**Product**
An AC servo motor for one machine axis, with the drive that runs it, sold as a set.

**Who needs it, and why**
Small machine shops and machine builders order it from our catalogue to refit lathes, mills and feeders. They have a bolt pattern, cables and a crowded cabinet already, and no time to adapt them.

**What it must do**
- 5.5 kW: 35 N m continuous at 1,500 rpm, 70 N m peak, from three-phase 220 V
- Know the shaft's position to 0.05° or finer
- Hold at least 40 N m at standstill with the power off; the machine supplies 24 V
- Stop from full speed at peak torque with nothing added
- Lose torque when the machine's stop circuit opens, whatever the software does
- Bear 1,470 N sideways at the middle of the key and 490 N along the shaft, for 20,000 hours

**What it must fit**
- Machine: 180 mm square face, four M12 screws on a 200 mm circle, pilot 114.3 h7 × 3.2
- Shaft end: 35 h6, reaching 65 mm from the mounting face, key 10 × 8, M12 centre thread
- Signal cables: 44-pole and 15-pole high-density D-sub, RJ45 for the serial link

**Limits**
- Motor: 410 mm behind the mounting face, 40 kg
- Drive without plugs: 115 wide, 230 high, 240 deep, 4 kg

**Surroundings**
- Air up to 40 °C
- Motor IP65, IP54 at the shaft, among coolant and chips
- Drive IP20, in a cabinet; it must show while dangerous voltage remains

**Service**
- The holding device and position sensor can be changed without disturbing the bearings

**Making it**
- 3,000 sets a year
- We build motors and their electronics. The volume pays for hard tooling, but not for two tools where one can serve. Final assembly is by hand at benches.

**Design reasoning**

**Torque at the shaft, without a gear**

Peak power is 70 N m × 157 rad/s = 11 kW. A motor at 3,000 rpm behind a 2:1 gear would need half the active length. But an ordinary servo gearbox has 5 arcmin of play or more, 0.08°, against the 0.05° asked, and it is longer than the 70 mm of stack it saves. So the motor drives directly.

The mounting screws leave room for a body 178 mm across flats with notched corners. A 166 mm bore in it leaves 6 mm of wall at the flats. The stator is 100 mm inside and 141 mm long, so rated torque asks for 35 / (2π × 0.05² × 0.141) = 16 kPa of shear in the air gap. That is reasonable for a closed motor without a fan.

**A winding short enough for 410 mm**

A distributed winding has heads of 35 to 40 mm at each end. With one coil round each of twelve teeth, the copper ends 14 mm beyond the core. The other winding would use up the 43 mm that this layout leaves under the limit.

Twelve slots and eight poles cog 24 times a turn, every 15°. The rotor is therefore three packs, each turned 5° from the next, so that the pulses largely cancel. Each magnet pulls outward with 0.037 kg × 0.0465 m × 157² = 42 N at full speed. Adhesive and a 0.4 mm stainless sleeve hold it, and 0.85 mm of air remains.

I estimate 24 A for rated torque and 48 A for peak. With about 0.11 ohm a phase, copper loss is 3 × 24² × 0.11 = 190 W cold and some 260 W hot.

**Holding the stator in aluminium**

The housing is extruded 6063, which sheds heat but grows 0.13 mm more than the core at 90 °C. The core goes into the warm housing with 0.22 mm of interference, so 0.09 mm is left when hot, or 0.05 mm in the widest H7 bore; the core's own tolerance has still to be set. A dowel stops it from turning if the grip should fail.

The flange and middle shield centre the bearings on 165.97 h6 spigots in 166 H7 seats. At the loosest, each stands 0.05 mm off the stator's axis.

**Belt pull on two bearings**

The bearings are 197 mm apart. A side load of 1,470 N at the key puts 1,470 × 252.5 / 197 = 1,884 N on the front one. With 490 N of thrust and 150 N from the wave spring, the equivalent load is 0.56 × 1,884 + 2.0 × 640 = 2,335 N. A 6308, rated at about 41 kN, then lasts about 60,000 hours; a light 6008 would give less than 10,000. Shoulders and circlips fix the 6308 both ways. The rear 6306 floats against a wave spring.

Under this side load, the C45 shaft is weakest at the 37.5 mm circlip groove, a sharp notch 44 mm from the load: bending gives 12.5 MPa there before stress concentration. Even four times that, 50 MPa, is far below the 200 MPa or so that C45 bears in endless bending, and peak torque adds only 7 MPa of shear.

**Holding without power**

To hold with the power off, springs apply the brake and a coil releases it. Six springs of 232 N clamp a disc between two steel plates. The disc bears only between 84 and 112 mm diameter, where the mean radius is 49.3 mm: 2 × 0.35 × 1,390 N × 0.0493 m = 48 N m. The gap is 0.3 mm, set by disc, armature and three sleeves. I expect the coil to pull with about 1,900 N against 1,480 N of springs; that needs testing.

In front of the rear bearing, the brake's 50 mm would stretch the bearing span to about 248 mm, and the shield and bearing would have to come off to reach it. It goes behind the bearing, with the encoder after it.

One housing over the whole length would put the shield 120 mm down a bore. I use two lengths of the same profile, 208 and 120 mm, with the shield between them. Four short screws hold the shield. Four long ones hold the tail, so the tail comes off and the bearing stays put. One extrusion die serves both lengths.

**Heat from a narrow drive**

At 115 mm of width, the layers stand on edge: fins at the left, then power modules, power board and control board. The boards are 40 mm apart. The 40 mm capacitors stand behind the control board's rear edge.

I estimate 185 W of losses. Fins cast with the base would need about 1.5° of draft, so over 28 mm they thicken to 3 mm, and about 20 fit. An extruded heat sink has 26, with 26 × 2 × 28 × 134 mm = 0.195 m², in a better conductor. The modules reach it through windows in the cast base. Three 40 mm fans should move about 45 m³/h upward, which warms the air by 12 K. The power module's base should stand about 45 K over the cabinet's air.

**Stopping, and live parts**

A stop at peak torque returns up to 11 kW. A 12 ohm resistor takes 380² / 12 = 12 kW and sits inside the drive. A jumper connects it, and a larger one can take its place. Stops that follow too closely would overheat it, so it has a thermal cut-out built in. At 150 °C this opens the machine's stop circuit, and with it the mains contactor, through two poles of the 44-pole socket. The stop circuit cuts the current of the gate couplers directly, without the processor.

A smoked cover shuts the terminals, and a comb with slots of about 7 mm lets wires out but no finger in. A red lamp shows that the bus is charged. Earth runs from a cast tab through the base to the heat sink and the signal sockets.

**What each process asks of the shape**

The volume pays for dies. Flange, shield, end cover, base and earth tab are die-cast A380, with draft, ribs and stock only where they are machined. The case is PC-ABS with 2.5 mm walls and 0.5° of draft; its covers are polycarbonate with moulded hinge pins. Armature and cover plate are laser-cut and ground. Bearings, seals, encoder, sockets, modules, fans and lamination stacks are bought.

**Wires and the order of assembly**

Three phase leads rise from the rear winding heads to the power socket, and an earth lead from the middle shield. Brake and encoder have plugs that are reached through the open tail.

The front bearing goes into the flange, then the balanced rotor. The stator is lowered over the rotor on a guide, because the magnets pull hard. Shield, brake, encoder, tail housing and end cover follow.

In the drive, the modules are soldered to the power board with its terminals, and the stage is tested as one. Their screws then go in through 9 mm holes in the board. The case slides on from the front, and the earth tab and covers follow. To change a fan, all wires on the terminals, the jumper, signal plugs, earth tab, four case screws and the case come off first.

**Check against the brief**

- Rated and peak torque: to be tested, for heat at 40 °C above all. At peak, 48 A has a crest of 68 A against a 75 A module, a thin margin.
- Position: met in resolution; 2,500 lines read four times give steps of 0.036°. The encoder's own error comes on top and is to be tested.
- Holding: met by calculation, 48 N m at friction 0.35 against the 40 asked. The gap has no adjustment, so this brake holds and doesn't serve for regular stops. The stop circuit still closes it on a turning shaft; how many such stops its wear allows has to be worked out before release.
- Stop at peak torque: missed until a shorted chopper is made safe. The resistance is low enough for 11 kW; whether a 60 W resistor bears such pulses is to be tested. On average it takes a 600 J stop every ten seconds; busier axes need an external one. Overloaded, or fed through a shorted chopper with 310² / 12 = 8 kW, it could start a fire. The short would heat its 90 g, mostly aluminium at 0.9 J/gK, by 8,000 / (90 × 0.9) = 99 K a second, too fast for its thermal cut-out alone. Before release the drive also needs a detector of current while the chopper should be off, with a contact in series with the cut-out's; its threshold and delay have to be worked out. Whether the two act soon enough is to be tested, and they cost the buyer two more wires.
- Stop circuit: missed. The processor can't keep torque on, but this is no certified safety input: one failed part could leave torque on while someone reaches into the machine. Before release it needs a second, separate cut-off, with both monitored and assessed as safe torque off to IEC 61800-5-2, at the cost of board space and a certificate. Its circuit, the monitoring and the odds of a dangerous failure have to be worked out. The model still lacks this second cut-off and the monitoring, and also the resistor's current detector.
- Shaft loads: met for bearing fatigue, 60,000 hours against 20,000, and for the shaft's bending; grease and seal life are to be tested.
- Machine face, shaft end and signal cables: met. The face is 180 mm square with four 13.5 mm holes on a 200 mm circle and a 114.3 h7 × 3.2 pilot; the shaft is 35 h6 and 65 mm long, with a 10 × 8 key and M12 thread; the sockets are 44- and 15-pole high-density D-sub and RJ45.
- Motor size: met, 367 mm of 410 over the screw heads.
- Drive size: met, 104 × 206 × 214 mm over the earth screws, within 115 × 230 × 240.
- Mass: estimated at 35 and 3.5 kg, to be weighed.
- IP65 and IP54: to be tested. The O-rings are squeezed by a fifth, and the housing screws lie outside them.
- IP20: met with the covers shut; the comb's 7 mm slots and the 4 mm vents stop the 12 mm test finger.
- Voltage warning: the lamp gives it; whether it can still be seen as the bus falls to 60 V is to be tested.
- Service: met; brake and encoder come out with both bearings in place.
- 3,000 sets a year: the processes suit it; not costed.

design.py (build123d, millimetres) builds the pieces and their assembly, and ends with product, the parts list, where each made piece names the folder of its shop programs. Its other words: bodies: what moves as one, the first standing still; joins: how the copies of a body hold; joints: a tree, each at 0 in the pose drawn; after: joints that move first; holds_by: the pair that keeps a setting, or hand, or load; stops: copies that meet at the end of a range; springs: their two ends; cables: drawn only; order: each copy with the way it comes from, and how far; show: about six seconds of the product at work; stands: false if it is held, hung or bolted down; mounted: what a wall, door or bench holds; bends: pressed aside as the other moves; in_place: wound, tied or threaded where it sits; carries: the load of its use; yearly: how many are made in a year; spec: the ratings, loads, sizes and flows of such a product; drives: what moves each axis; tools: tool points with their payload; tolerances: datums, sizes and fits that matter, by piece. Part 1 of 3:

FILE: design.py
"""180-frame AC servo motor, 5.5 kW, 35 N m, 1500 rpm, with holding brake, and its 220 V drive."""
import functools
import math

from build123d import *


# ---------------------------------------------------------------- motor: z runs along the shaft from the flange's face to the tail, y is up
STOCK = 0.5  # on die castings, where they are machined
EDGE_BREAK = 0.4  # chamfer on their cut edges that a hand meets
FLANGE_DRAFT, SHIELD_DRAFT, BACK_DRAFT = 1.1, 1.5, 1  # on the rims of flange, middle shield and the drive's back plate
FLANGE, FLANGE_T, FLANGE_CORNER_D = 180, 18, 233  # 180 servo frame
MOUNT_PCD, MOUNT_HOLE = 200, 13.5  # 180 servo frame, for M12
PILOT_D, PILOT_H = 114.3, 3.2  # 180 servo frame, h7
POCKET_R, POCKET_RIB, POCKET_FLOOR, POCKET_DRAFT = (36.5, 44.5), 11, 4, 3.5
TIE_R, TIE_ANGLES = 92, [a + b for a in (30, 60) for b in (0, 90, 180, 270)]
SHORT_TIES, LONG_TIES = TIE_ANGLES[:4], TIE_ANGLES[4:]
TIE_CLEAR, TIE_SINK, TIE_SINK_D, TIE_THREAD = 6.6, 8, 12, 20
HOUSING, LAND, NOTCH = 178, 57, 68  # across flats; half a flank; where a corner's slanted floor begins
GROOVE_W, GROOVE_PITCH, GROOVE_FIRST, FLANK_GROOVES, TOP_GROOVES = 3, 6, 15, 7, 4
CHEEK_GROOVES, CHEEK_DEPTH = (75, 82), 2
BORE, BORE_RAW, PORT_D = 166, 163, 5
RELIEF = (BORE + 0.6, 4.15)  # groove at the shoulder that the stator lands on: diameter, width
DOWEL, DOWEL_Z, DOWEL_GROOVE = (4, 8), 178, (4.2, 2.5)  # in the housing's underside; it clocks the stator
SPIGOT_D, SPIGOT_L, SPIGOT_IN = BORE - 0.1, 8, 78
CENTRING_D = BORE - 0.03  # the two spigots that centre the bearings in the stator housing
ORING_AT, ORING_W, ORING_FLOOR, ORING_CORD = 2.5, 2.7, 81.4, 2
SPIGOT_LANDS = (ORING_AT / 2, (ORING_AT + ORING_W + SPIGOT_L - 1) / 2)  # middles of a spigot's seat, to each side of its O-ring
HOUSING_L, SHIELD_T = 208, 10
BRAKE_HOUSING_L, COVER_T = 120, 10
SHIELD_Z = FLANGE_T + HOUSING_L
BRAKE_Z = SHIELD_Z + SHIELD_T
COVER_Z = BRAKE_Z + BRAKE_HOUSING_L
SHIELD_SINK, COVER_SINK, SINK_D = 6.5, 5, 11
CAST_RIM, FLANGE_FLOOR, COVER_RIM, MOUNT_BOSS_R = 2.6, 6.5, 6, 10.6  # what the coring leaves

SEAL_D, SEAL_W, SEAL_Z, SEAL_GRIP = 62, 7, -1.5, 0.2  # DIN 3760 40 x 62 x 7
FRONT_BEARING, FRONT_BEARING_Z = (40, 90, 23), 9  # 6308
REAR_BEARING, REAR_BEARING_Z = (30, 72, 19), 208  # 6306
FRONT_HUB_END, REAR_HUB_END, WAVE_H = 40.5, -20, 3
BORE_CLIP = (93.5, 3, 3.15)  # DIN 472 90: groove, ring, slot
FRONT_CLIP, HUB_CLIP = (37.5, 1.75, 1.85), (23.9, 1.2, 1.3)  # DIN 471 40 and 25
BORE_CLIP_Z = FRONT_BEARING_Z + FRONT_BEARING[2]
SHIELD_FLOOR = REAR_BEARING_Z + REAR_BEARING[2] + WAVE_H - SHIELD_Z
SHIELD_BOSS_TOP, LOCK_WASHER_T, EARTH_STUD = -6, 0.9, (62, 45)  # radius and angle of the earth screw

SHAFT_END, SHAFT_D, SHOULDER_Z = -65, 35, -4  # 180 servo frame, h6
COLLAR_D, CORE_SEAT_D, NECK_D, BRAKE_NECK_D, HUB_SEAT_D, STEP_D, TAIL_D = 49, 45, 38, 28, 25, 14, 9
HUB_Z, HUB_L, STEP_Z, TAIL_Z, TAIL_END = 262, 22, 288, 296, 316
TAIL_FLAT, TAIL_FLAT_L = 4, 10  # clocks the encoder to the keys: from the axis, length
K6, P9 = 0.01, 0.03  # bearing seats stand so much over their size, keyseats so much under
STACK_Z, STACK_L, RING_T, RING_D = 44, 141, 6, 84
# DIN 6885 A: width, height, length, depth in the shaft, shaft diameter, middle
OUTPUT_KEY = (10, 8, 50, 5, SHAFT_D, -35)
CORE_KEY = (14, 9, 140, 5.5, CORE_SEAT_D, STACK_Z + STACK_L / 2)
HUB_KEY = (8, 7, 20, 4, HUB_SEAT_D, HUB_Z + HUB_L / 2)
END_THREAD, TAIL_THREAD = (12, 25, 32), (4, 14, 18)  # size, thread depth, drilled depth

SLOTS, POLES, PACKS, SKEW = 12, 8, 3, 5
SHRINK_FIT = 0.22  # the aluminium housing grows 0.13 more than the core at 90 C
STATOR_D, STATOR_BORE, YOKE_R, TOOTH_W, TOOTH_FOOT, SLOT_MOUTH, SHOE_T = BORE + SHRINK_FIT, 100, 73, 15, 53.5, 3, 1.5
LINER_T, INSULATOR_T, COIL_FROM, COIL_TO = 0.3, 3, 54.5, 70
COIL_HEAD, SEPARATOR_T = 11, 0.6
LINER_L = STACK_L + 2 * INSULATOR_T  # through both end insulators, so that 3 of creepage lie between coil and core
WEDGE_L = LINER_L + 8
CORE_D, CORE_HOLE_R, CORE_HOLE_D, PIP_W, PIP_H = 89, 35, 10, 5, 1.5
MAGNET_R, SLEEVE_T, BOND_T, SLEEVE_GAP = 48.6, 0.4, 0.1, 0.15  # adhesive lies under the magnets and fills the gap over them
PACK_L = STACK_L / PACKS
INSULATOR_D, SLEEVE_R, SLEEVE_L = 2 * YOKE_R + 12, MAGNET_R + SLEEVE_GAP, PACK_L - 1
RING_BORE, CORE_BORE = CORE_SEAT_D - 0.1, CORE_SEAT_D - 0.05  # pressed on

BRAKE_D, BRAKE_BORE, BRAKE_L, AIR_GAP, BRAKE_BOSS_H = 140, 52, 28, 0.3, 3
COIL_GROOVE, COIL_GROOVE_DEPTH, LEAD_HOLE_D, LEAD_HOLE_Z = (35, 51), 21, 5, 13
SPRING_R, SPRING_ANGLES, SPRING_POCKET = 60, [15 + 60 * k for k in range(6)], (12, 22)
SPRING_D, SPRING_WIRE, SPRING_COILS, SPRING_FREE = 11.5, 2.2, 6, 27  # 232 N each
BRAKE_BOLT_R, BRAKE_BOLT_ANGLES, BRAKE_BOLT_SINK = 60, (105, 225, 345), 6.5
PILLAR_R, PILLAR_ANGLES, PILLAR_D, PILLAR_BORE, PILLAR_THREAD = 62, (45, 165, 290), 10, 6.2, (6, 15, 19)  # one is off pitch, so that the cover plate fits one way only
PLATE_T, ARMATURE_BORE, PLATE_BORE, DISC_D, DISC_T, HUB_SQUARE, HUB_D = 7.6, 53, 56, 112, 7, 36, 48
LINING_BORE, DISC_RELIEF, DISC_STOCK = 84, 0.5, 0.4  # the disc bears outside this circle only: 2 faces x 0.35 x 1390 N x 49.3 hold 48 N m
HUB_KEYWAY = HUB_SEAT_D / 2 + 3.3  # DIN 6885
BRAKE_PILOT, PILLAR_L = BRAKE_BORE - 0.08, AIR_GAP + PLATE_T + DISC_T
ARMATURE_Z = BRAKE_Z + BRAKE_L + AIR_GAP
PLATE_Z = BRAKE_Z + BRAKE_L + PILLAR_L
ENCODER_D, ENCODER_L, ENCODER_ARM, ENCODER_POST, ENCODER_LEAF = 48, 30, 34, 12, 0.5
ENCODER_TRIM = 10  # degrees each way in the spring plate's slots, to phase the U V W tracks
ENCODER_Z = PLATE_Z + PLATE_T + ENCODER_POST
ENCODER_PLUG, ENCODER_PLUG_Y, BRAKE_PLUG, PLUG_L, PLUG_DEPTH = (18, 5.5), 15, (9, 5), 13, 7
PLUG_GRIP = 0.08  # the plugs' friction ribs, drawn as an oversize
COUPLER_ANGLE, COUPLER_OFF, COUPLER_H, COUPLER_FOOT = 100, 11, 13, 2  # the brake coil's connector on the cover plate

POWER_SOCKET_Z, BRAKE_SOCKET_Z, ENCODER_SOCKET_Z = 199, 265, 330
LARGE_SOCKET, SMALL_SOCKET = (40, 32, 3, 28), (27, 20, 3, 14)  # flange, screw spacing, flange thickness, hole in the housing
SOCKET_THREAD = (3, 5.1, 5.9)  # blind, so that no screw leads past a gasket
RISER_H, GASKET_T, GASKET_SET = 31, 1, 0.85
BARREL_D, BARREL_H, CAP_D, CAP_TOP, CUP_END = 32, 25, 37, 28, -12

# ---------------------------------------------------------------- drive: x to the right, y from the face to the back, z up from the case's lower edge
DRIVE_W, DRIVE_H = 100, 180
DRIVE_D, CASE_D, WALL, CASE_DRAFT = 210, 204, 2.5, 0.5
CORNER_R, SHUT_OFF = WALL / 2, 3  # the case's inside corners; degrees of lean wherever a mould's steel shuts on steel
BEVEL = (4.5, 2.5)  # on the face's right edge
BAY_W, BAY_Z, BAY_FLOOR, BAY_BEVEL = 33.5, (11, 149), 20, 3  # terminal bay
NICHE_X, NICHE_Z, NICHE_FLOOR = 57.2, 149.7, 8  # display niche
LID_T, LID_GAP, COVER_CURL, PIN_D, PIN_L, LUG_T, EYE_W = 1.5, 0.3, 6, 2.4, 1.8, 2, 1.6
COVER_AXIS, FLAP_AXIS = (4, 4), (4, 176)  # x, y of the terminal cover's pins; y, z of the flap's
COVER_REST_X, KNUCKLE_X, COVER_OPEN, FLAP_OPEN = 26, (90, 95), 107, 90
COVER_PINS = (LID_GAP + WALL, PIN_L)  # the lower pin goes in first, through the whole wall; the upper one springs in
SKIRT_R = 0.5  # at the root of the terminal cover's skirt; more would sink the face
HOOD_Y, HOOD_H = 9.5, 1.2  # roofs the slot behind each of the terminal cover's pins, beyond the swing of its edge
CATCH_XS, CATCH_Y, CATCH_T, CATCH_GRIP, CATCH_RAMP = (12, 18), 12, 1.2, 0.8, 25  # a snap arm at each end of the terminal cover
NAIL_NOTCH, NAIL_NOTCH_Y = 20, 2.6  # in the terminal cover's free edge, down in the groove
COMB_X, COMB_Y, COMB_TOOTH = (0.3, 2.5), 10.8, 3  # leaves slots of 7 for the wires, too narrow for a finger
DETENT_X, DETENT_PRESS, DETENT_R = (78, 81), 0.2, 1.5  # a square cam that bows the flap and holds it shut or open
DIMPLES, DIMPLE_X, DIMPLE_D = (55.5, 84.5), 12, 16
LAMP_AT, LAMP_SEAT = (8, 158), 4.5
SOCKET_X, CN3_Z, CN4_Z, JACK_Z = 86.7, 84.2, 40, 129.5
CN3, CN4 = (44, 47.04, 38.4), (15, 24.99, 16.3)  # D-sub sizes B and E, high density: poles, screw spacing, shell
JACK_SCREWS = [(SOCKET_X, z + s * kind[1] / 2) for z, kind in ((CN3_Z, CN3), (CN4_Z, CN4)) for s in (-1, 1)]
JACK, JACK_PITCH, JACK_FRONT = (13.4, 32), 15.75, 0.5  # two RJ45 ports
DSUB_WINDOWS, DSUB_WINDOW_X, DSUB_FOOT = ((22.7, 55.8), (57.3, 112)), (78, 95), 6.3
SHIELD_PLATE_T, SHIELD_PLATE_X, SHIELD_PLATE_Z = 0.8, (76.5, 95.8), (19.5, 112.8)
PLATE_WINDOWS, PLATE_WINDOW_W = ((24, 55.8), (57.3, 111)), 10  # the sockets' flanges show through these
UNC4, JACK_SCREW = (2.84, 0.635), (4.75, 4.8, 5)  # 4-40 UNC: diameter, pitch; across flats, height, thread
DIGITS_AT, DIGITS = (75, 166.5), (29, 10)
KEY_XS, KEY_Z = (64.5, 71.5, 78.5, 85.5), 155.5
DISPLAY_Y, DISPLAY_X, DISPLAY_Z, DISPLAY_SCREWS = 15, (46, 96.5), (149.5, 176.5), ((50.5, 160), (92.5, 155.5))
VENT, VENT_YS = (32, 4), [43.25 + 6.5 * k for k in range(23)]
BAY_VENTS = [(72, y) for y in VENT_YS[-10:]]  # under and over the capacitors
INLETS, OUTLETS = ([(x, y) for y in VENT_YS] + BAY_VENTS for x in (20, 23))  # under the fins, over the fans
CASE_SCREW_XS, CASE_SCREW_Y = (50, 75), CASE_D - 5.5  # clear of the hanging screws and their driver
TAB_X, TAB_DROP, TAB_T, EARTH_XS, EARTH_Z = (40, 60), 10, 8, (45, 55), -5.3
TAB_TOP, TAB_ARM, FOOT_Y, FOOT_Z, EARTH_THREAD = -0.5, 4, 40, 3.5, (4, 9.5, 11)

DECK_X, DECK_T, REAR_T, DECK_Y, DECK_Z = 43, 3, 5, 34.5, (4, 145)
SEAT_X, FIN_X = DECK_X - DECK_T, DECK_X - REAR_T
FIN_TIP, FIN_ROOT, FIN_YS = 4, 4, (165, 176)  # cast fins, between the heat sink and the braking resistor
FRONT_WALL_YS, FRONT_WALL_TOP, EAR_BLOCK = (DECK_Y - 1, DECK_Y + 3.2), 155, (6.5, 11)  # bears the terminal strip
BACK_X, BACK_Z, HANG_XS, HANG_ZS, HANG_D = (-1.8, 101.8), (-10, 196), (12, 88), (-6.5, 188), 5.5  # for M5
LUG_Z, LUG_Y, LUG_END, HANG_FACE = (0.8, 179.2), CASE_D - 11, 91, CASE_D + 1.3
# 0.2 m2 of fins in 45 m3/h of air: with 185 W of losses the power module's base stands 45 K over the cabinet's air
COOLER_YS, COOLER_ZS, COOLER_BASE, COOLER_THREAD = (42, 162), (4, 138), 9, (4, 6.5, 7.8)
COOLER_FINS, COOLER_PITCH, COOLER_FIN = 26, 4.7, (28, 1.6, 1.1)  # height, root, tip
FAN_X, FAN_YS, FAN_Z, FAN_S, FAN_T, FAN_P = 23, [61.5 + 40.5 * k for k in range(3)], 146, 40, 28, 32
LEDGE_X, LEDGE_YS, LEDGE_Z = 35.5, (42.2, 161.8), COOLER_ZS[1] + 0.5  # bears the fans
FAN_THREAD, FAN_SCREWS = (3, 8.6, 9.6), [(FAN_X + FAN_P / 2, y + s * FAN_P / 2) for y in FAN_YS for s in (-1, 1)]
BOARD_X, POWER_T, BOARD_T, FILM_T = 51, 2, 1.6, 0.5
CONTROL_X = SOCKET_X + DSUB_FOOT  # the control board's parts face left, so that its sockets have their wide side there
PILLAR_H = round(CONTROL_X - BOARD_X - POWER_T)
# Places on the deck and on the power board are y, z.
STACK_POSTS, POST_D, POST_THREAD = ((42, 61.5), (42, 103), (85, 122), (94, 11.5)), 8, (3, 6, 8)
PLAIN_POSTS = ((134, 11.5), (176, 11.5), (162.5, 98.5), (128, 135.5), (196, 135.5))
COOLER_SCREWS = ((60, 22), (60, 90), (154, 22), (154, 128))
POWER_OUTLINE = ((25, 13), (49, 13), (49, 7), (200, 7), (200, 172), (36, 172), (36, 147), (25, 147))
TERMINAL_X, TERMINAL_ZS, TERMINAL_SEAT, TERMINAL_PIN_Y = 15, [140 - 10 * k for k in range(13)], 17, 30
BARRIER_ZS = [z - 5 for z in TERMINAL_ZS] + [TERMINAL_ZS[0] + 5]
EAR_ZS, EAR_T = (TERMINAL_ZS[-1] - 9.5, TERMINAL_ZS[0] + 9.5), 4  # the terminal strip's screw ears
JUMPER_ZS, JUMPER_T = TERMINAL_ZS[7:9], 0.8  # B2 to B3 puts the built-in braking resistor on the chopper
BRIDGE_AT, BRIDGE, MODULE_AT, MODULE, MODULE_SCREWS, MODULE_T, MODULE_SINK = (62, 120), 30, (108, 58), (31, 79), 70, 8, 3.3
DECK_WINDOWS = (((45.5, 78.5), (103.5, 136.5)), ((86, 144), (16.5, 99.5)))  # the modules and the thermistor reach the heat sink through these
BRIDGE_PINS = ((-11, 10), (-11, 0), (-11, -10), (11, 10), (11, -10))  # three phases, plus, minus
MODULE_POWER_PINS = [(-17.5, z) for z in (-25, -15, -5, 5, 15, 25)]  # W, V, U, minus, plus, chopper
MODULE_SIGNAL_PINS = [(17.5, z) for z in (27, 24.5, 19, 16.5, 11, 8.5, *(-1 - 2.5 * k for k in range(10)))]
CAPACITORS, CAPACITOR = [(y, z) for y in (144, 181) for z in (80, 117, 154)], (35, 40)
RESISTOR_AT, RESISTOR, RESISTOR_SCREWS, WIRE_WAY, WIRE_WAY_D = (191, 88), (20, 92, 14), 104, (191, 20), 10
SENSOR_AT, SENSOR_THREAD = (138, 58), (3, 6, 7.5)  # thermistor on the heat sink
FILM_YS, FILM_ZS = (133, 190), (70, 144)  # under the capacitors' pins
RESISTOR_BLOCK, LAMP_PLUG, SENSOR_PLUG, POWER_HEADER = (64, 62), (43, 152), (153, 12), (164, 33)
CUTOUT_PLUG = (191, 34)  # the braking resistor's thermal cut-out
FAN_PLUGS = [(96 + 9.5 * k, 167) for k in range(3)]
TERMINAL_HOLE, PIN_HOLE, SIGNAL_HOLE, POST_HOLE, ACCESS_HOLE, CAPACITOR_LEADS, EAR_Y = 3.9, 2.9, 1.3, 3.6, 9, 10, 14.99
PIN_SHOULDER = 0.9  # the pins of strip and modules are this much wider than their holes below the board, which rests on them for soldering
# Places on the control board are y, and the distance down from CONTROL_TOP.
CONTROL_TOP, CONTROL_OUTLINE = 153.5, ((4.5, 7), (92, 7), (92, 90), (112, 90), (112, 146.5), (4.5, 146.5))
CONTROL_POSTS = [(y, CONTROL_TOP - z) for y, z in STACK_POSTS]
CONTROL_HEADER, DISPLAY_HEADER, DISPLAY_PLUG = (100, CONTROL_TOP - POWER_HEADER[1]), (50, 14), (55.5, 172.5)

DRIVE_AT, DRIVE_TURN = (236, 48), 36
MOTOR = Location(Plane((0, 0, FLANGE / 2), (-1, 0, 0), (0, 1, 0)))
DRIVE = Pos(*DRIVE_AT, TAB_DROP) * Rot(0, 0, DRIVE_TURN)
PITCH = {2.5: 0.45, 3: 0.5, 4: 0.7, 6: 1, 12: 1.75}
TAP_DRILL = {3: 2.5, 4: 3.3, 6: 5, 12: 10.2}
UP, DOWN = (Align.CENTER, Align.CENTER, Align.MIN), (Align.CENTER, Align.CENTER, Align.MAX)
OVER = Rot(180, 0, 0)


def polar(r, angle):
    return r * math.cos(math.radians(angle)), r * math.sin(math.radians(angle))


def turned(point, angle):
    (c, s), (x, y) = polar(1, angle), point
    return x * c - y * s, x * s + y * c


def square(spacing):
    return [(x * spacing / 2, y * spacing / 2) for x, y in ((1, 1), (-1, 1), (-1, -1), (1, -1))]


def figure(corners, plane=Plane.XZ):
    """A closed sketch through (u, v) or (u, v, radius), by default half the section of a round piece."""
    ring = [c[:2] for c in corners]
    if sum(a[0] * b[1] - a[1] * b[0] for a, b in zip(ring, ring[1:] + ring[:1])) < 0:
        ring.reverse()
    with BuildSketch(plane) as sketch:
        Polygon(*ring, align=None)
        for u, v, radius in (c for c in corners if len(c) > 2):
            fillet(sketch.vertices().sort_by_distance((u, v, 0))[0], radius)
    return sketch.sketch


def panel(us, vs, plane, radius=0):
    """A rectangle from us[0] to us[1] and from vs[0] to vs[1]."""
    return figure([(u, v, radius) if radius else (u, v) for u, v in ((us[0], vs[0]), (us[1], vs[0]), (us[1], vs[1]), (us[0], vs[1]))], plane)


def front(y):
    """Parallel to the drive's face, y behind it: u is x, v is z, and a negative amount runs toward the back."""
    return Plane.XZ.offset(-y)


def side(x):
    """Parallel to the drive's deck and boards: u is y, v is z."""
    return Plane.YZ.offset(x)


def bored(path):
    """The room inside a bore's path, from its mouth to its floor."""
    return figure([(0, path[0][1]), *path, (0, path[-1][1])])


def tapped(size, thread, drilled):
    """The room of a blind tapped hole, from the origin down."""
    core = TAP_DRILL[size] / 2
    with BuildPart() as hole:
        revolve(figure([(0, 0), (size / 2, 0), (size / 2, -thread), (core, -thread), (core, -drilled), (0, -drilled - core * math.tan(math.radians(20)))]), Axis.Z)
    return hole.part


def level_face(piece, axis, level):
    """The widest flat face that lies across an axis at that level."""
    return piece.faces().filter_by(axis).filter_by_position(axis, level - 0.01, level + 0.01).sort_by(lambda face: face.bounding_box().diagonal)[-1]


# ================================================================ motor: frame
def spigot_path(face, way, d):
    """A spigot from its end to its shoulder: lead-in and seat."""
    r, end = d / 2, face + way * SPIGOT_L
    return [(r - 0.5, end), (r, end - way), (r, face)]


def spigot_cut(face, way, d):
    """What the lathe takes from a shield round a spigot, with the O-ring's groove."""
    (lead, seat, root), out = spigot_path(face, way, d), face + way * (SPIGOT_L + 2)
    near, far = face + way * ORING_AT, face + way * (ORING_AT + ORING_W)
    groove = [(seat[0], far), (ORING_FLOOR, far), (ORING_FLOOR, near), (seat[0], near)]
    return figure([(SPIGOT_IN - 2, out), (SPIGOT_IN - 2, lead[1]), lead, seat, *groove, root, (FLANGE, face), (FLANGE, out)])


@functools.cache
def housing_outline(grooved):
    half = HOUSING / 2
    with BuildSketch() as outline:
        Rectangle(HOUSING, HOUSING)
        with PolarLocations(0, 4):
            Polygon((LAND, NOTCH), (NOTCH, LAND), (half + 1, LAND), (half + 1, half + 1), (LAND, half + 1), align=None, mode=Mode.SUBTRACT)
        fillet(outline.vertices(), 1.5)
        if grooved:
            plain = outline.vertices()
            rows = [s * (GROOVE_FIRST + GROOVE_PITCH * k) for k in range(FLANK_GROOVES) for s in (-1, 1)]
            cheeks = [(a * (LAND - CHEEK_DEPTH + GROOVE_W), b * along) for along in CHEEK_GROOVES for a in (-1, 1) for b in (-1, 1)]
            with Locations(*[(s * half, y) for y in rows for s in (-1, 1)], *cheeks):
                SlotOverall(2 * GROOVE_W, GROOVE_W, mode=Mode.SUBTRACT)
            with Locations(*[(x, s * half) for x in rows[-2 * TOP_GROOVES:] for s in (-1, 1)], *[(y, x) for x, y in cheeks]):
                SlotOverall(2 * GROOVE_W, GROOVE_W, rotation=90, mode=Mode.SUBTRACT)
            on_skin = lambda v: any(abs(abs(c) - level) < 1e-6 for c, level in ((v.X, half), (v.Y, half))) or (min(abs(v.X), abs(v.Y)) > LAND - 1e-6 and abs(min(abs(v.X), abs(v.Y)) - LAND) < 1e-6)
            fillet([v for v in outline.vertices() if on_skin(v) and all(v.distance_to(p) > 0.01 for p in plain)], 0.4)
    return outline.sketch


@functools.cache
def housing_section():
    """The extruded profile that both housings are sawn from."""
    with BuildSketch() as section:
        add(housing_outline(True))
        Circle(BORE_RAW / 2, mode=Mode.SUBTRACT)
        with Locations(*[polar(TIE_R, a) for a in TIE_ANGLES]):
            Circle(PORT_D / 2, mode=Mode.SUBTRACT)
    return section.sketch


def socket_seat(z, socket):
    """The lead hole and four M3 holes of a socket in a housing's top."""
    top = Plane((0, HOUSING / 2, z), (1, 0, 0), (0, 1, 0))
    with BuildPart() as holes:
        with Locations(top):
            Cylinder(socket[3] / 2, 12, align=DOWN)
            with Locations(*square(socket[1])):
                add(tapped(*SOCKET_THREAD))
    return holes.part


SHOULDER_AT = STACK_Z - FLANGE_T


def spigot_seat(face, way):
    """A housing's bore from its mouth to the land behind a spigot."""
    r, seat = BORE / 2, face + way * (SPIGOT_L + 1)
    return [(r + 0.6, face), (r, face + way * 1.5), (r, seat), (BORE_RAW / 2 - 0.5, seat + way * 4)]


def make_stator_housing():
    with BuildPart() as housing:
        extrude(housing_section(), HOUSING_L)
        revolve(bored(spigot_seat(0, 1)), Axis.Z, mode=Mode.SUBTRACT)
        revolve(bored([*spigot_seat(HOUSING_L, -1)[:2], (BORE / 2, SHOULDER_AT)]), Axis.Z, mode=Mode.SUBTRACT)
        with Locations((0, 0, SHOULDER_AT)):
            Cylinder(RELIEF[0] / 2, RELIEF[1], align=UP, mode=Mode.SUBTRACT)
        with Locations(*[(*polar(TIE_R, a), z) for a in TIE_ANGLES for z in (0, HOUSING_L - TIE_THREAD)]):
            Cylinder(3, TIE_THREAD, align=UP, mode=Mode.SUBTRACT)  # M6
        with Locations(front(-HOUSING / 2) * Pos(0, DOWEL_Z - FLANGE_T)):
            Cylinder(DOWEL[0] / 2 - 0.01, DOWEL[1], align=DOWN, mode=Mode.SUBTRACT)
        add(socket_seat(POWER_SOCKET_Z - FLANGE_T, LARGE_SOCKET), mode=Mode.SUBTRACT)
    return housing.part


def make_brake_housing():
    end = BRAKE_HOUSING_L
    with BuildPart() as housing:
        extrude(housing_section(), end)
        for face, way in ((0, 1), (end, -1)):
            revolve(bored(spigot_seat(face, way)), Axis.Z, mode=Mode.SUBTRACT)
        with Locations(*[polar(TIE_R, a) for a in LONG_TIES]):
            Cylinder(TIE_CLEAR / 2, end, align=UP, mode=Mode.SUBTRACT)
        add(socket_seat(BRAKE_SOCKET_Z - BRAKE_Z, SMALL_SOCKET), mode=Mode.SUBTRACT)
        add(socket_seat(ENCODER_SOCKET_Z - BRAKE_Z, LARGE_SOCKET), mode=Mode.SUBTRACT)
    return housing.part


def ribs(inner, outer, floor, height, first):
    """Six cast ribs that stand on a shield's web."""
    with BuildPart() as star:
        with BuildSketch(Plane.XY.offset(floor)):
            with PolarLocations((inner + outer) / 2, 6, first):
                Rectangle(outer - inner, 4.5)
        extrude(amount=height, taper=3)
    return star.part


def flange_outline():
    with BuildSketch() as outline:
        Rectangle(FLANGE, FLANGE)
        Circle(FLANGE_CORNER_D / 2, mode=Mode.INTERSECT)
        fillet(outline.vertices(), 6)
    return outline.sketch


def coring(outline, top, floor):
    """The trough that a die casting has between its spigot and its rim."""
    with BuildPart() as trough:
        with BuildSketch(Plane.XY.offset(top)):
            add(outline)
            offset(amount=-CAST_RIM)
        extrude(amount=floor - top, taper=2)
        revolve(figure([(0, top), (BORE / 2 + 0.6, top), (BORE / 2 + 0.6 + 0.035 * (top - floor), floor), (0, floor)]), Axis.Z, mode=Mode.SUBTRACT)
    return trough.part


def flange_coring():
    """With the bosses of all holes left standing."""
    top, step = FLANGE_T + STOCK, TIE_SINK + 4
    with BuildPart() as trough:
        add(coring(flange_outline(), top, FLANGE_FLOOR))
        with Locations(*[(*polar(MOUNT_PCD / 2, 45 + 90 * k), FLANGE_FLOOR) for k in range(4)]):
            Cone(MOUNT_BOSS_R + 0.4, MOUNT_BOSS_R, top - FLANGE_FLOOR, align=UP, mode=Mode.SUBTRACT)
        with Locations(*[(*polar(TIE_R, a), FLANGE_FLOOR) for a in TIE_ANGLES]):
            Cone(10.2, 10, step - FLANGE_FLOOR, align=UP, mode=Mode.SUBTRACT)
            Cone(6.3, 5.9, top - FLANGE_FLOOR, align=UP, mode=Mode.SUBTRACT)
        with BuildSketch(Plane.XY.offset(FLANGE_FLOOR)):  # ribs tie the bosses to the rim
            with Locations(*[Rot(0, 0, 90 * k) * Pos(polar(TIE_R, TIE_ANGLES[0])[0] + 6, s * polar(TIE_R, TIE_ANGLES[0])[1]) for k in range(4) for s in (-1, 1)]):
                Rectangle(6, 8)
        extrude(amount=top - FLANGE_FLOOR, taper=2, mode=Mode.SUBTRACT)
    return trough.part


def pilot_pockets():
    with BuildSketch() as pockets:
        Circle(POCKET_R[1])
        Circle(POCKET_R[0], mode=Mode.SUBTRACT)
        with PolarLocations(POCKET_R[0], 3, 60):
            Rectangle(POCKET_R[0], POCKET_RIB, mode=Mode.SUBTRACT)
        fillet(pockets.vertices(), 1.2)
    return pockets.sketch


def flange_casting():
    back, face, nose, ring = FLANGE_T + STOCK, -STOCK, -PILOT_H - STOCK, FLANGE_T + SPIGOT_L + STOCK
    seat, seal, web, sunk = FRONT_BEARING[1] / 2, SEAL_D / 2, 5, 2
    with BuildPart() as casting:
        with BuildSketch(Plane.XY.offset(back)):
            add(flange_outline())
        extrude(amount=face - back, taper=FLANGE_DRAFT)
        add(flange_coring(), mode=Mode.SUBTRACT)
        revolve(figure([(0, face), (SPIGOT_IN + 1, face), (SPIGOT_IN + 1, back), (0, back)]), Axis.Z, mode=Mode.SUBTRACT)
        revolve(figure([
            (seal - 0.3, nose), (PILOT_D / 2 + 0.3, nose), (PILOT_D / 2 + STOCK, face), (SPIGOT_IN + 2, face), (SPIGOT_IN + 2, back), (BORE / 2 + 0.6, back), (BORE / 2 + 0.3, ring),
            (SPIGOT_IN + 0.8, ring), (SPIGOT_IN, web, 2), (PILOT_D / 2 + 4, web), (PILOT_D / 2 - 3, sunk), (seat + 5.4, sunk, 1.5), (seat + 4.5, FRONT_HUB_END), (seat - 0.25, FRONT_HUB_END), (seat - 1.2, FRONT_BEARING_Z + STOCK),
            (seat - 5.3, FRONT_BEARING_Z + STOCK), (seat - 5.5, FRONT_BEARING_Z - 1), (seal - 3.2, FRONT_BEARING_Z - 1), (seal - 3, SEAL_Z + SEAL_W - STOCK), (seal - 0.8, SEAL_Z + SEAL_W - STOCK)]), Axis.Z)
        add(ribs(seat + 3, SPIGOT_IN + 2, sunk, 14, 30))
        with BuildSketch(Plane.XY.offset(nose)):
            add(pilot_pockets())
        extrude(amount=POCKET_FLOOR - nose, taper=POCKET_DRAFT, mode=Mode.SUBTRACT)
        with Locations(*[(*polar(sum(POCKET_R) / 2 - 0.5, 60 + 120 * k), 0.5) for k in range(3)]):
            Cone(2.6, 3.1, FRONT_BEARING_Z, align=UP, mode=Mode.SUBTRACT)  # cores out the ribs between the pockets
        with Locations(*[(*polar(MOUNT_PCD / 2, 45 + 90 * k), face) for k in range(4)]):
            Cone(MOUNT_HOLE / 2 - 0.25, MOUNT_HOLE / 2 - 1, back - face, align=UP, mode=Mode.SUBTRACT)
        with Locations(*[(*polar(TIE_R, a), face) for a in TIE_ANGLES]):
            Cone(TIE_SINK_D / 2 - 0.25, TIE_SINK_D / 2 - 0.75, TIE_SINK, align=UP, mode=Mode.SUBTRACT)
            Cone(TIE_CLEAR / 2 + 0.1, TIE_CLEAR / 2 - 0.85, back - face, align=UP, mode=Mode.SUBTRACT)
    return casting.part


FLANGE_FACE = [(SEAL_D / 2 - 1, -PILOT_H), (PILOT_D / 2 - 0.51, -PILOT_H), (PILOT_D / 2 - 0.01, -PILOT_H + 0.5), (PILOT_D / 2 - 0.01, 0)]
SEAL_BORE = [(SEAL_D / 2 + 0.4, -PILOT_H), (SEAL_D / 2, -PILOT_H + 1.1), (SEAL_D / 2, SEAL_Z + SEAL_W), (SEAL_D / 2 - 4, SEAL_Z + SEAL_W)]
FRONT_SEAT = [(FRONT_BEARING[1] / 2 + 0.5, FRONT_HUB_END), (FRONT_BEARING[1] / 2, FRONT_HUB_END - 1), (FRONT_BEARING[1] / 2, FRONT_BEARING_Z), (FRONT_BEARING[1] / 2 - 6.5, FRONT_BEARING_Z)]
REAR_SEAT = [(REAR_BEARING[1] / 2 + 0.51, REAR_HUB_END), (REAR_BEARING[1] / 2 + 0.01, REAR_HUB_END + 1), (REAR_BEARING[1] / 2 + 0.01, SHIELD_FLOOR), (20, SHIELD_FLOOR)]
BRAKE_BOSS = [(20, SHIELD_T + BRAKE_BOSS_H), (BRAKE_PILOT / 2 - 0.5, SHIELD_T + BRAKE_BOSS_H), (BRAKE_PILOT / 2, SHIELD_T + BRAKE_BOSS_H - 0.5), (BRAKE_PILOT / 2, SHIELD_T), (BRAKE_D / 2 + 1, SHIELD_T)]


def make_front_flange():
    with BuildPart() as flange:
        add(flange_casting())
        revolve(figure([(FLANGE_FACE[0][0], -5), *FLANGE_FACE, (FLANGE, 0), (FLANGE, -5)]), Axis.Z, mode=Mode.SUBTRACT)
        revolve(spigot_cut(FLANGE_T, 1, CENTRING_D), Axis.Z, mode=Mode.SUBTRACT)
        revolve(bored(SEAL_BORE), Axis.Z, mode=Mode.SUBTRACT)
        revolve(bored(FRONT_SEAT), Axis.Z, mode=Mode.SUBTRACT)
        with Locations((0, 0, BORE_CLIP_Z)):
            Cylinder(BORE_CLIP[0] / 2, BORE_CLIP[2], align=UP, mode=Mode.SUBTRACT)
        with PolarLocations(MOUNT_PCD / 2, 4, 45):
            Cylinder(MOUNT_HOLE / 2, FLANGE_T, align=UP, mode=Mode.SUBTRACT)
        with Locations(*[polar(TIE_R, a) for a in TIE_ANGLES]):
            Cylinder(TIE_CLEAR / 2, FLANGE_T, align=UP, mode=Mode.SUBTRACT)
            Cylinder(TIE_SINK_D / 2, TIE_SINK, align=UP, mode=Mode.SUBTRACT)
        for z, holes in ((0, (MOUNT_HOLE, TIE_SINK_D)), (FLANGE_T, (MOUNT_HOLE,))):
            mouths = flange.edges().filter_by(GeomType.CIRCLE).filter_by(lambda edge: abs(edge.arc_center.Z - z) < 0.01 and round(2 * edge.radius, 2) in holes)
            chamfer(level_face(flange, Axis.Z, z).outer_wire().edges() + mouths, EDGE_BREAK)
        chamfer(level_face(flange, Axis.Z, -PILOT_H).edges().filter_by(lambda edge: POCKET_R[0] - 1 < math.hypot(*tuple(edge @ 0.5)[:2]) < POCKET_R[1] + 1), EDGE_BREAK)
    return flange.part


def shield_casting():
    face, back, seat = -STOCK, SHIELD_T + STOCK, REAR_BEARING[1] / 2
    nose, tail, boss = face - SPIGOT_L, back + SPIGOT_L, back + BRAKE_BOSS_H
    with BuildPart() as casting:
        with BuildSketch(Plane.XY.offset(face)):
            add(housing_outline(False))
        extrude(amount=back - face, taper=SHIELD_DRAFT)
        add(coring(housing_outline(False), back, back - SHIELD_SINK), mode=Mode.SUBTRACT)
        with Locations((0, 0, face)):
            Cylinder(SPIGOT_IN + 2, back - face, align=UP, mode=Mode.SUBTRACT)
        revolve(figure([
            (22, boss), (BRAKE_BORE / 2 + 0.3, boss), (BRAKE_BORE / 2 + STOCK, back), (BRAKE_D / 2 + 0.5, back), (BRAKE_D / 2 + 0.7, back - 1), (SPIGOT_IN, back - 1, 1.5), (SPIGOT_IN + 0.6, tail),
            (BORE / 2 + 0.3, tail), (BORE / 2 + 0.6, back), (BORE / 2 + 0.6, face), (BORE / 2 + 0.3, nose), (SPIGOT_IN + 0.7, nose), (SPIGOT_IN, SHIELD_FLOOR + 0.5, 2),
            (seat + 5.8, SHIELD_FLOOR + 0.5, 2), (seat + 5, REAR_HUB_END), (seat - 0.25, REAR_HUB_END), (seat - 1.1, SHIELD_FLOOR - STOCK), (22.6, SHIELD_FLOOR - STOCK)]), Axis.Z)
        add(ribs(seat + 4, SPIGOT_IN + 2, SHIELD_FLOOR + 0.5, -8, EARTH_STUD[1]))
        with Locations(*[(*polar(BRAKE_BOLT_R, a), SHIELD_BOSS_TOP) for a in BRAKE_BOLT_ANGLES]):
            Cone(6, 6.4, SHIELD_FLOOR + 1 - SHIELD_BOSS_TOP, align=UP)
            Cone(2.3, 1.6, back - SHIELD_BOSS_TOP - 2, align=UP, mode=Mode.SUBTRACT)
        with Locations((*polar(*EARTH_STUD), SHIELD_BOSS_TOP - STOCK)):
            Cone(5, 5.4, SHIELD_FLOOR + 1 + STOCK - SHIELD_BOSS_TOP, align=UP)
            Cone(1.6, 1.25, 10, align=UP, mode=Mode.SUBTRACT)
    return casting.part


def make_middle_shield():
    with BuildPart() as shield:
        add(shield_casting())
        revolve(spigot_cut(0, -1, CENTRING_D), Axis.Z, mode=Mode.SUBTRACT)
        revolve(spigot_cut(SHIELD_T, 1, SPIGOT_D), Axis.Z, mode=Mode.SUBTRACT)
        revolve(bored(REAR_SEAT), Axis.Z, mode=Mode.SUBTRACT)
        revolve(figure([*BRAKE_BOSS, (BRAKE_BOSS[-1][0], SHIELD_T + 5), (BRAKE_BOSS[0][0], SHIELD_T + 5)]), Axis.Z, mode=Mode.SUBTRACT)
        with Locations(*[polar(TIE_R, a) for a in TIE_ANGLES]):
            Cylinder(TIE_CLEAR / 2, SHIELD_T, align=UP, mode=Mode.SUBTRACT)
        with Locations(*[(*polar(TIE_R, a), SHIELD_T) for a in SHORT_TIES]):
            Cylinder(SINK_D / 2, SHIELD_SINK, align=DOWN, mode=Mode.SUBTRACT)
        with Locations(*[(*polar(BRAKE_BOLT_R, a), SHIELD_T) for a in BRAKE_BOLT_ANGLES]):
            Cylinder(3, SHIELD_T - SHIELD_BOSS_TOP, align=DOWN, mode=Mode.SUBTRACT)  # M6
        with Locations((*polar(*EARTH_STUD), SHIELD_BOSS_TOP)):
            Cylinder(SINK_D / 2, 2 * STOCK, align=DOWN, mode=Mode.SUBTRACT)  # spot face, left bare for the earth lug
            Cylinder(2, SHIELD_T - SHIELD_BOSS_TOP, align=UP, mode=Mode.SUBTRACT)  # M4
        for z in (0, SHIELD_T):
            chamfer(level_face(shield, Axis.Z, z).outer_wire().edges(), EDGE_BREAK)
    return shield.part


def cover_casting():
    face, nose, web = -STOCK, -STOCK - SPIGOT_L, COVER_T - 4
    with BuildPart() as casting:
        with BuildSketch(Plane.XY.offset(face)):
            add(housing_outline(False))
        extrude(amount=COVER_RIM - face, taper=1.5)
        revolve(figure([(0, COVER_T), (SPIGOT_IN + 3.5, COVER_T, 2.5), (SPIGOT_IN + 4, COVER_RIM), (BORE / 2 + 0.6, COVER_RIM), (BORE / 2 + 0.6, face), (BORE / 2 + 0.3, nose), (0, nose)]), Axis.Z)
        revolve(figure([(0, nose), (SPIGOT_IN + 0.7, nose), (SPIGOT_IN, web, 2), (0, web)]), Axis.Z, mode=Mode.SUBTRACT)
        add(ribs(16, SPIGOT_IN + 2, web, -5, 0))
        revolve(figure([(14.5, web), (19.5, web), (19.1, web - 6), (14.9, web - 6)]), Axis.Z)
    return casting.part


def make_end_cover():
    with BuildPart() as cover:
        add(cover_casting())
        revolve(spigot_cut(0, -1, SPIGOT_D), Axis.Z, mode=Mode.SUBTRACT)
        with Locations(*[(*polar(TIE_R, a), COVER_T) for a in LONG_TIES]):
            Cylinder(TIE_CLEAR / 2, COVER_T, align=DOWN, mode=Mode.SUBTRACT)
            Cylinder(SINK_D / 2, COVER_SINK, align=DOWN, mode=Mode.SUBTRACT)
    return cover.part


def riser_section():
    with BuildSketch() as section:
        RectangleRounded(LARGE_SOCKET[0], LARGE_SOCKET[0], 3)
        Circle(BARREL_D / 2, mode=Mode.SUBTRACT)
        with Locations(*square(LARGE_SOCKET[1])):
            Circle(1.7, mode=Mode.SUBTRACT)
    return section.sketch


def make_socket_riser():
    with BuildPart() as riser:
        extrude(riser_section(), RISER_H)
    return riser.part


# ================================================================ motor: stator
def tooth_point(along, across):
    """A point beside a tooth, seen from the middle line of the slot next to it."""
    return turned((along, across), -180 / SLOTS)


def both_flanks(points):
    return points + [(x, -y) for x, y in reversed(points)]


def slot_outline():
    """One slot, about the x axis: mouth, shoes, flanks, and the yoke's arc."""
    mouth = [(STATOR_BORE / 2 - 2, -SLOT_MOUTH / 2), (STATOR_BORE / 2 + SHOE_T, -SLOT_MOUTH / 2)]
    with BuildSketch() as slot:
        add(figure(both_flanks([*mouth, tooth_point(TOOTH_FOOT, TOOTH_W / 2), tooth_point(YOKE_R + 5, TOOTH_W / 2)]), Plane.XY))
        Circle(YOKE_R, mode=Mode.INTERSECT)
    return slot.sketch


def slot_room(inset):
    """What is left of a slot behind its mouth, so far in from the iron."""
    with BuildSketch() as room:
        add(slot_outline())
        with Locations((STATOR_BORE / 2 + SHOE_T, 0)):
            Rectangle(YOKE_R, YOKE_R, align=(Align.MIN, Align.CENTER), mode=Mode.INTERSECT)
        offset(amount=-inset, kind=Kind.INTERSECTION)
    return room.sketch


def stator_outline(outside, bore):
    slot = slot_outline()
    with BuildSketch() as outline:
        Circle(outside / 2)
        Circle(bore / 2, mode=Mode.SUBTRACT)
        with PolarLocations(0, SLOTS, 180 / SLOTS):
            add(slot, mode=Mode.SUBTRACT)
    return outline.sketch


def make_stator_core():
    # 282 sheets as one stack, with the grooves that its six welds lie in
    with BuildPart() as core:
        with BuildSketch():
            add(stator_outline(STATOR_D, STATOR_BORE))
            with PolarLocations(STATOR_D / 2 + 1, SLOTS // 2):
                Circle(2.5, mode=Mode.SUBTRACT)
            with Locations((0, -STATOR_D / 2)):
                Rectangle(DOWEL_GROOVE[0], 2 * DOWEL_GROOVE[1], mode=Mode.SUBTRACT)
        extrude(amount=STACK_L)
    return core.part


def make_slot_liner():
    """Lines yoke, flanks and shoes, and is open at the slot's mouth."""
    with BuildPart() as liner:
        with BuildSketch():
            add(slot_outline())
            add(slot_room(LINER_T), mode=Mode.SUBTRACT)
            with Locations((STATOR_BORE / 2, 0)):
                Rectangle(4 * SHOE_T, SLOT_MOUTH + 1, mode=Mode.SUBTRACT)
        extrude(amount=LINER_L)
    return liner.part


def make_slot_wedge():
    """A T section: its bar shuts the slot, and its web parts the two coils in it."""
    under_coils = [(0, -COIL_FROM), tooth_point(COIL_FROM, 0), tooth_point(COIL_FROM, COIL_FROM * math.tan(math.pi / SLOTS) - SEPARATOR_T / 2), (YOKE_R, -SEPARATOR_T / 2)]
    with BuildPart() as wedge:
        with BuildSketch():
            add(slot_room(LINER_T + 0.05))
            add(figure(both_flanks(under_coils), Plane.XY), mode=Mode.INTERSECT)
        extrude(amount=WEDGE_L)
    return wedge.part


def make_end_insulator():
    with BuildPart() as insulator:
        extrude(stator_outline(INSULATOR_D, STATOR_BORE + 1), INSULATOR_T)
        revolve(figure([(YOKE_R + 0.5, INSULATOR_T), (YOKE_R + 2.7, INSULATOR_T), (YOKE_R + 2.5, INSULATOR_T + 8), (YOKE_R + 0.7, INSULATOR_T + 8)]), Axis.Z)
        with BuildSketch(Plane.XY.offset(INSULATOR_T)):
            with PolarLocations(COIL_FROM - 1.1, SLOTS):
                Rectangle(2, TOOTH_W - 1)
        extrude(amount=8, taper=1)
    return insulator.part


def make_coil():
    """72 turns of 1.12 wire round one tooth, which runs along x."""
    with BuildPart() as coil:
        for x in (COIL_FROM, COIL_TO):
            with BuildSketch(Plane.YZ.offset(x)):
                RectangleRounded(2 * (x * math.tan(math.pi / SLOTS) - 0.5), LINER_L + 2 * COIL_HEAD, 9)
        loft(ruled=True)
        with Locations((COIL_FROM, 0, 0)):
            Box(2 * COIL_FROM, TOOTH_W + 2 * LINER_T, LINER_L, mode=Mode.SUBTRACT)
    return coil.part


# ================================================================ motor: rotor
def shaft_steps():
    """Diameter, start and end of each length of the shaft."""
    ends = [SHAFT_END, SHOULDER_Z, BORE_CLIP_Z, STACK_Z - RING_T, STACK_Z + STACK_L + RING_T + 1, REAR_BEARING_Z, REAR_BEARING_Z + REAR_BEARING[2], HUB_Z, STEP_Z, TAIL_Z, TAIL_END]
    sizes = [SHAFT_D - 0.01, FRONT_BEARING[0] + K6, COLLAR_D, CORE_SEAT_D, NECK_D, REAR_BEARING[0] + K6, BRAKE_NECK_D, HUB_SEAT_D - 0.02, STEP_D, TAIL_D - 0.01]
    return list(zip(sizes, ends, ends[1:]))


def shaft_path(stock=lambda d: 0):
    """The shaft's outline from the output end to the tail, with a lead-in at each step."""
    path, steps = [], shaft_steps()
    for k, (d, start, end) in enumerate(steps):
        r, lead = d / 2 + stock(d), 1 if d > 34 else 0.3
        path += [(r - lead, start), (r, start + lead)] if k == 0 or steps[k - 1][0] < d else [(r, start)]
        path += [(r, end - lead), (r - lead, end)] if k == len(steps) - 1 or steps[k + 1][0] < d else [(r, end)]
    return path


CLIP_GROOVES = [(FRONT_CLIP[0], FRONT_BEARING_Z - FRONT_CLIP[2], FRONT_CLIP[2]), (HUB_CLIP[0], HUB_Z + HUB_L, HUB_CLIP[2])]  # floor, start, width


def key_seat(key):
    return Plane((key[4] / 2 - key[3], 0, key[5]), (0, 0, 1), (1, 0, 0))


def make_shaft():
    with BuildPart() as shaft:
        revolve(figure([(0, SHAFT_END), *shaft_path(), (0, TAIL_END)]), Axis.Z)
        for floor, start, width in CLIP_GROOVES:
            revolve(panel((floor / 2, COLLAR_D), (start, start + width), Plane.XZ), Axis.Z, mode=Mode.SUBTRACT)
        for key in (OUTPUT_KEY, CORE_KEY, HUB_KEY):
            with BuildSketch(key_seat(key)):
                SlotOverall(key[2], key[0] - P9)
            extrude(amount=key[1], mode=Mode.SUBTRACT)
        with Locations((TAIL_FLAT, 0, TAIL_END)):
            Box(TAIL_D, TAIL_D, TAIL_FLAT_L + 1, align=(Align.MIN, Align.CENTER, Align.MAX), mode=Mode.SUBTRACT)
        with Locations(Pos(0, 0, SHAFT_END) * Rot(180, 0, 0)):
            add(tapped(*END_THREAD), mode=Mode.SUBTRACT)
            Cone(0, 7, 7, align=DOWN, mode=Mode.SUBTRACT)
        with Locations((0, 0, TAIL_END)):
            add(tapped(*TAIL_THREAD), mode=Mode.SUBTRACT)
            Cone(0, 2.5, 2.5, align=DOWN, mode=Mode.SUBTRACT)
    return shaft.part


def rotor_outline(skew):
    """The poles stand skew degrees off the one key notch, which the key fills."""
    with BuildSketch() as outline:
        Circle(CORE_D / 2)
        with PolarLocations(CORE_D / 2, POLES, 180 / POLES + skew):
            RectangleRounded(2 * PIP_H, PIP_W, 0.5)  # locates the magnets
        with PolarLocations(CORE_HOLE_R, POLES, skew):
            Circle(CORE_HOLE_D / 2, mode=Mode.SUBTRACT)
        Circle(CORE_BORE / 2, mode=Mode.SUBTRACT)
        RectangleRounded(CORE_SEAT_D / 2 + CORE_KEY[1] - CORE_KEY[3] + 0.1, CORE_KEY[0] + 0.04, 0.5, align=(Align.MIN, Align.CENTER), mode=Mode.SUBTRACT)
    return outline.sketch


def make_rotor_pack(skew):
    # 94 interlocked sheets as one pack
    with BuildPart() as pack:
        extrude(rotor_outline(skew), PACK_L)
    return pack.part


def make_magnet():
    long = PACK_L - 0.2
    with BuildPart() as magnet:
        with BuildSketch():
            Circle(MAGNET_R)
            with Locations((MAGNET_R - 26.4, 0)):
                Circle(26.8, mode=Mode.INTERSECT)  # thins it toward the edges
            Circle(CORE_D / 2 + BOND_T, mode=Mode.SUBTRACT)
            with Locations((CORE_D / 2, 0)):
                Rectangle(CORE_D / 4, 29, mode=Mode.INTERSECT)
        extrude(amount=long)
        for end, way in ((0, 1), (long, -1)):  # leads the sleeve in
            revolve(figure([(MAGNET_R - 0.5, end), (MAGNET_R + 0.5, end), (MAGNET_R + 0.5, end + 2 * way)]), Axis.Z, mode=Mode.SUBTRACT)
    return magnet.part

def make_magnet_sleeve():
    with BuildPart() as sleeve:
        with BuildSketch():
            Circle(SLEEVE_R + SLEEVE_T)
            Circle(SLEEVE_R, mode=Mode.SUBTRACT)
        extrude(amount=SLEEVE_L)
    return sleeve.part


def make_balance_ring():
    with BuildPart() as ring:
        Cylinder(RING_D / 2, RING_T, align=UP)
        Cylinder(RING_BORE / 2, RING_T, align=UP, mode=Mode.SUBTRACT)
        chamfer(ring.edges().filter_by(GeomType.CIRCLE), 0.5)
    return ring.part


# ================================================================ motor: brake
def make_brake_body():
    with BuildPart() as body:
        Cylinder(BRAKE_D / 2, BRAKE_L, align=UP)
        Cylinder(BRAKE_BORE / 2, BRAKE_L, align=UP, mode=Mode.SUBTRACT)
        chamfer(body.edges().filter_by(GeomType.CIRCLE), 0.5)
        revolve(panel(COIL_GROOVE, (BRAKE_L - COIL_GROOVE_DEPTH, BRAKE_L), Plane.XZ), Axis.Z, mode=Mode.SUBTRACT)
        with Locations(*[(*polar(SPRING_R, a), BRAKE_L) for a in SPRING_ANGLES]):
            Cylinder(SPRING_POCKET[0] / 2, SPRING_POCKET[1], align=DOWN, mode=Mode.SUBTRACT)
        with Locations(*[(*polar(BRAKE_BOLT_R, a), BRAKE_L) for a in BRAKE_BOLT_ANGLES]):
            Cylinder(TIE_CLEAR / 2, BRAKE_L, align=DOWN, mode=Mode.SUBTRACT)
            Cylinder(SINK_D / 2, BRAKE_BOLT_SINK, align=DOWN, mode=Mode.SUBTRACT)
        with Locations(*[(*polar(PILLAR_R, a), BRAKE_L) for a in PILLAR_ANGLES]):
            add(tapped(*PILLAR_THREAD), mode=Mode.SUBTRACT)
        with Locations(Pos(0, COIL_GROOVE[1] - 2, LEAD_HOLE_Z) * Rot(-90, 0, 0)):
            Cylinder(LEAD_HOLE_D / 2, BRAKE_D / 2, align=UP, mode=Mode.SUBTRACT)
    return body.part


def make_brake_coil():
    with BuildPart() as coil:
        revolve(panel((COIL_GROOVE[0] + 0.1, COIL_GROOVE[1] - 0.1), (0, COIL_GROOVE_DEPTH - 1), Plane.XZ, 0.5), Axis.Z)
    return coil.part


def make_brake_spring():
    with BuildPart() as spring:
        Cylinder(SPRING_D / 2, SPRING_POCKET[1] + AIR_GAP, align=UP)
        Cylinder(SPRING_D / 2 - SPRING_WIRE, SPRING_POCKET[1] + AIR_GAP, align=UP, mode=Mode.SUBTRACT)
    return spring.part


def armature_outline():
    with BuildSketch() as outline:
        Circle(BRAKE_D / 2)
        Circle(ARMATURE_BORE / 2, mode=Mode.SUBTRACT)
        with Locations(*[Rot(0, 0, a) * Pos(PILLAR_R + 10, 0) for a in PILLAR_ANGLES]):
            SlotCenterToCenter(20, PILLAR_D + 0.3, mode=Mode.SUBTRACT)
    return outline.sketch


def make_armature():
    with BuildPart() as armature:
        extrude(armature_outline(), PLATE_T)
    return armature.part


PLATE_THREADS = [polar(ENCODER_ARM, 0), polar(ENCODER_ARM, 180), polar(PILLAR_R, COUPLER_ANGLE)]


def make_cover_plate():
    with BuildPart() as plate:
        with BuildSketch():
            Circle(BRAKE_D / 2)
            Circle(PLATE_BORE / 2, mode=Mode.SUBTRACT)
            with Locations(*[polar(PILLAR_R, a) for a in PILLAR_ANGLES]):
                Circle(TIE_CLEAR / 2, mode=Mode.SUBTRACT)
            with Locations(*PLATE_THREADS):
                Circle(1.5, mode=Mode.SUBTRACT)  # M3
        extrude(amount=PLATE_T)
    return plate.part


def make_brake_pillar():
    with BuildPart() as pillar:
        Cylinder(PILLAR_D / 2, PILLAR_L, align=UP)
        chamfer(pillar.edges().filter_by(GeomType.CIRCLE), 0.3)
        Cylinder(PILLAR_BORE / 2, PILLAR_L, align=UP, mode=Mode.SUBTRACT)
    return pillar.part


def disc_pressing():
    with BuildPart() as disc:
        with BuildSketch(Plane.XY.offset(DISC_T / 2)):
            Circle(DISC_D / 2)
            RectangleRounded(HUB_SQUARE + 0.2, HUB_SQUARE + 0.2, 2.5, mode=Mode.SUBTRACT)
        extrude(amount=DISC_T / 2 + DISC_STOCK, both=True, taper=1)
        with Locations(Plane.XY.offset(-DISC_STOCK), Plane.XY.offset(DISC_T + DISC_STOCK) * OVER):
            Cone(LINING_BORE / 2 + DISC_STOCK, LINING_BORE / 2 - DISC_RELIEF, DISC_RELIEF + DISC_STOCK, align=UP, mode=Mode.SUBTRACT)
    return disc.part


def make_friction_disc():
    with BuildPart() as disc:
        add(disc_pressing())
        Cylinder(DISC_D, DISC_T, align=UP, mode=Mode.INTERSECT)  # both faces are finished to size, which sets the air gap
    return disc.part


def make_brake_hub():
    with BuildPart() as hub:
        Cylinder(HUB_D / 2, HUB_L, align=UP)
        Cylinder(HUB_SEAT_D / 2, HUB_L, align=UP, mode=Mode.SUBTRACT)
        chamfer(hub.edges().filter_by(GeomType.CIRCLE), 0.5)
        with BuildSketch():
            Rectangle(HUB_SQUARE, HUB_SQUARE)
        extrude(amount=HUB_L, mode=Mode.INTERSECT)
        Box(HUB_KEYWAY, HUB_KEY[0], HUB_L, align=(Align.MIN, Align.CENTER, Align.MIN), mode=Mode.SUBTRACT)
    return hub.part


# ================================================================ motor: bought parts
def ball_track(bore, outside, width, play):
    """The ring that a bearing's balls sweep."""
    with BuildPart() as track:
        with Locations((0, 0, width / 2)):
            Torus((bore + outside) / 4, 0.15 * (outside - bore) + play)
    return track.part


def make_inner_ring(bore, outside, width):
    with BuildPart() as ring:
        revolve(panel((bore / 2, bore / 2 + 0.15 * (outside - bore)), (0, width), Plane.XZ, 0.8), Axis.Z)
        add(ball_track(bore, outside, width, 0.04), mode=Mode.SUBTRACT)
    return ring.part


def make_outer_ring(bore, outside, width):
    """With its balls and both seals."""
    lip, rim = bore / 2 + 0.15 * (outside - bore) + 0.04, outside / 2 - 0.12 * (outside - bore)
    with BuildPart() as ring:
        revolve(figure([(lip, 0.5), (rim, 0.5), (rim, 0), (outside / 2, 0, 0.8), (outside / 2, width, 0.8), (rim, width), (rim, width - 0.5), (lip, width - 0.5)]), Axis.Z)
        add(ball_track(bore, outside, width, 0))
    return ring.part


def make_shaft_seal():
    r, h, w = FRONT_BEARING[0] / 2, (SEAL_D + SEAL_GRIP - FRONT_BEARING[0]) / 2, SEAL_W
    ring = [(0.93, 0), (1, 0.1), (1, 0.9), (0.93, 1), (0.76, 1), (0.72, 0.95), (0.72, 0.28)]
    lip = [(0.3, 0.28), (0.25, 0.42), (0.3, 0.56), (0.4, 0.62), (0.4, 0.72), (0.3, 0.95), (0.23, 0.95), (0, 0.72), (0.205, 0.28), (0, 0.1), (0, 0.04), (0.22, 0)]
    with BuildPart() as seal:
        revolve(figure([(r + a * h, b * w) for a, b in ring] + [(r + a * w, b * w) for a, b in lip]), Axis.Z)
    return seal.part


def make_bore_circlip():
    outer, lug, back, hole, gap = BORE_CLIP[0] / 2, 8.6, 7.6, 3.5, 11
    with BuildPart() as ring:
        with BuildSketch():
            Circle(outer)
            with Locations((0, -0.2 * back)):
                Circle(outer - 0.8 * back, mode=Mode.SUBTRACT)
            with Locations((0, -outer)):
                Rectangle(gap + 4 * hole, 2 * lug + 2)
            Circle(outer, mode=Mode.INTERSECT)
            Rectangle(gap, 2 * outer, align=(Align.CENTER, Align.MAX), mode=Mode.SUBTRACT)
            with Locations(*[(s * (gap / 2 + hole), hole + 2 - outer) for s in (-1, 1)]):
                Circle(hole / 2, mode=Mode.SUBTRACT)
        extrude(amount=BORE_CLIP[1])
    return ring.part


def make_shaft_circlip(clip, lug, back, hole, gap):
    inner, across = clip[0] / 2, gap / 2 + hole
    with BuildPart() as ring:
        with BuildSketch():
            with Locations((0, 0.2 * back)):
                Circle(inner + 0.8 * back)
            with Locations((-across, -0.6 * inner), (across, -0.6 * inner)):
                Rectangle(2 * hole, inner + lug, align=(Align.CENTER, Align.MAX))
            Circle(inner + lug, mode=Mode.INTERSECT)
            Circle(inner, mode=Mode.SUBTRACT)
            Rectangle(gap, inner + 2 * lug, align=(Align.CENTER, Align.MAX), mode=Mode.SUBTRACT)
            with Locations(*[(s * across, -math.sqrt((inner + lug - hole) ** 2 - across**2)) for s in (-1, 1)]):
                Circle(hole / 2, mode=Mode.SUBTRACT)
        extrude(amount=clip[1])
    return ring.part
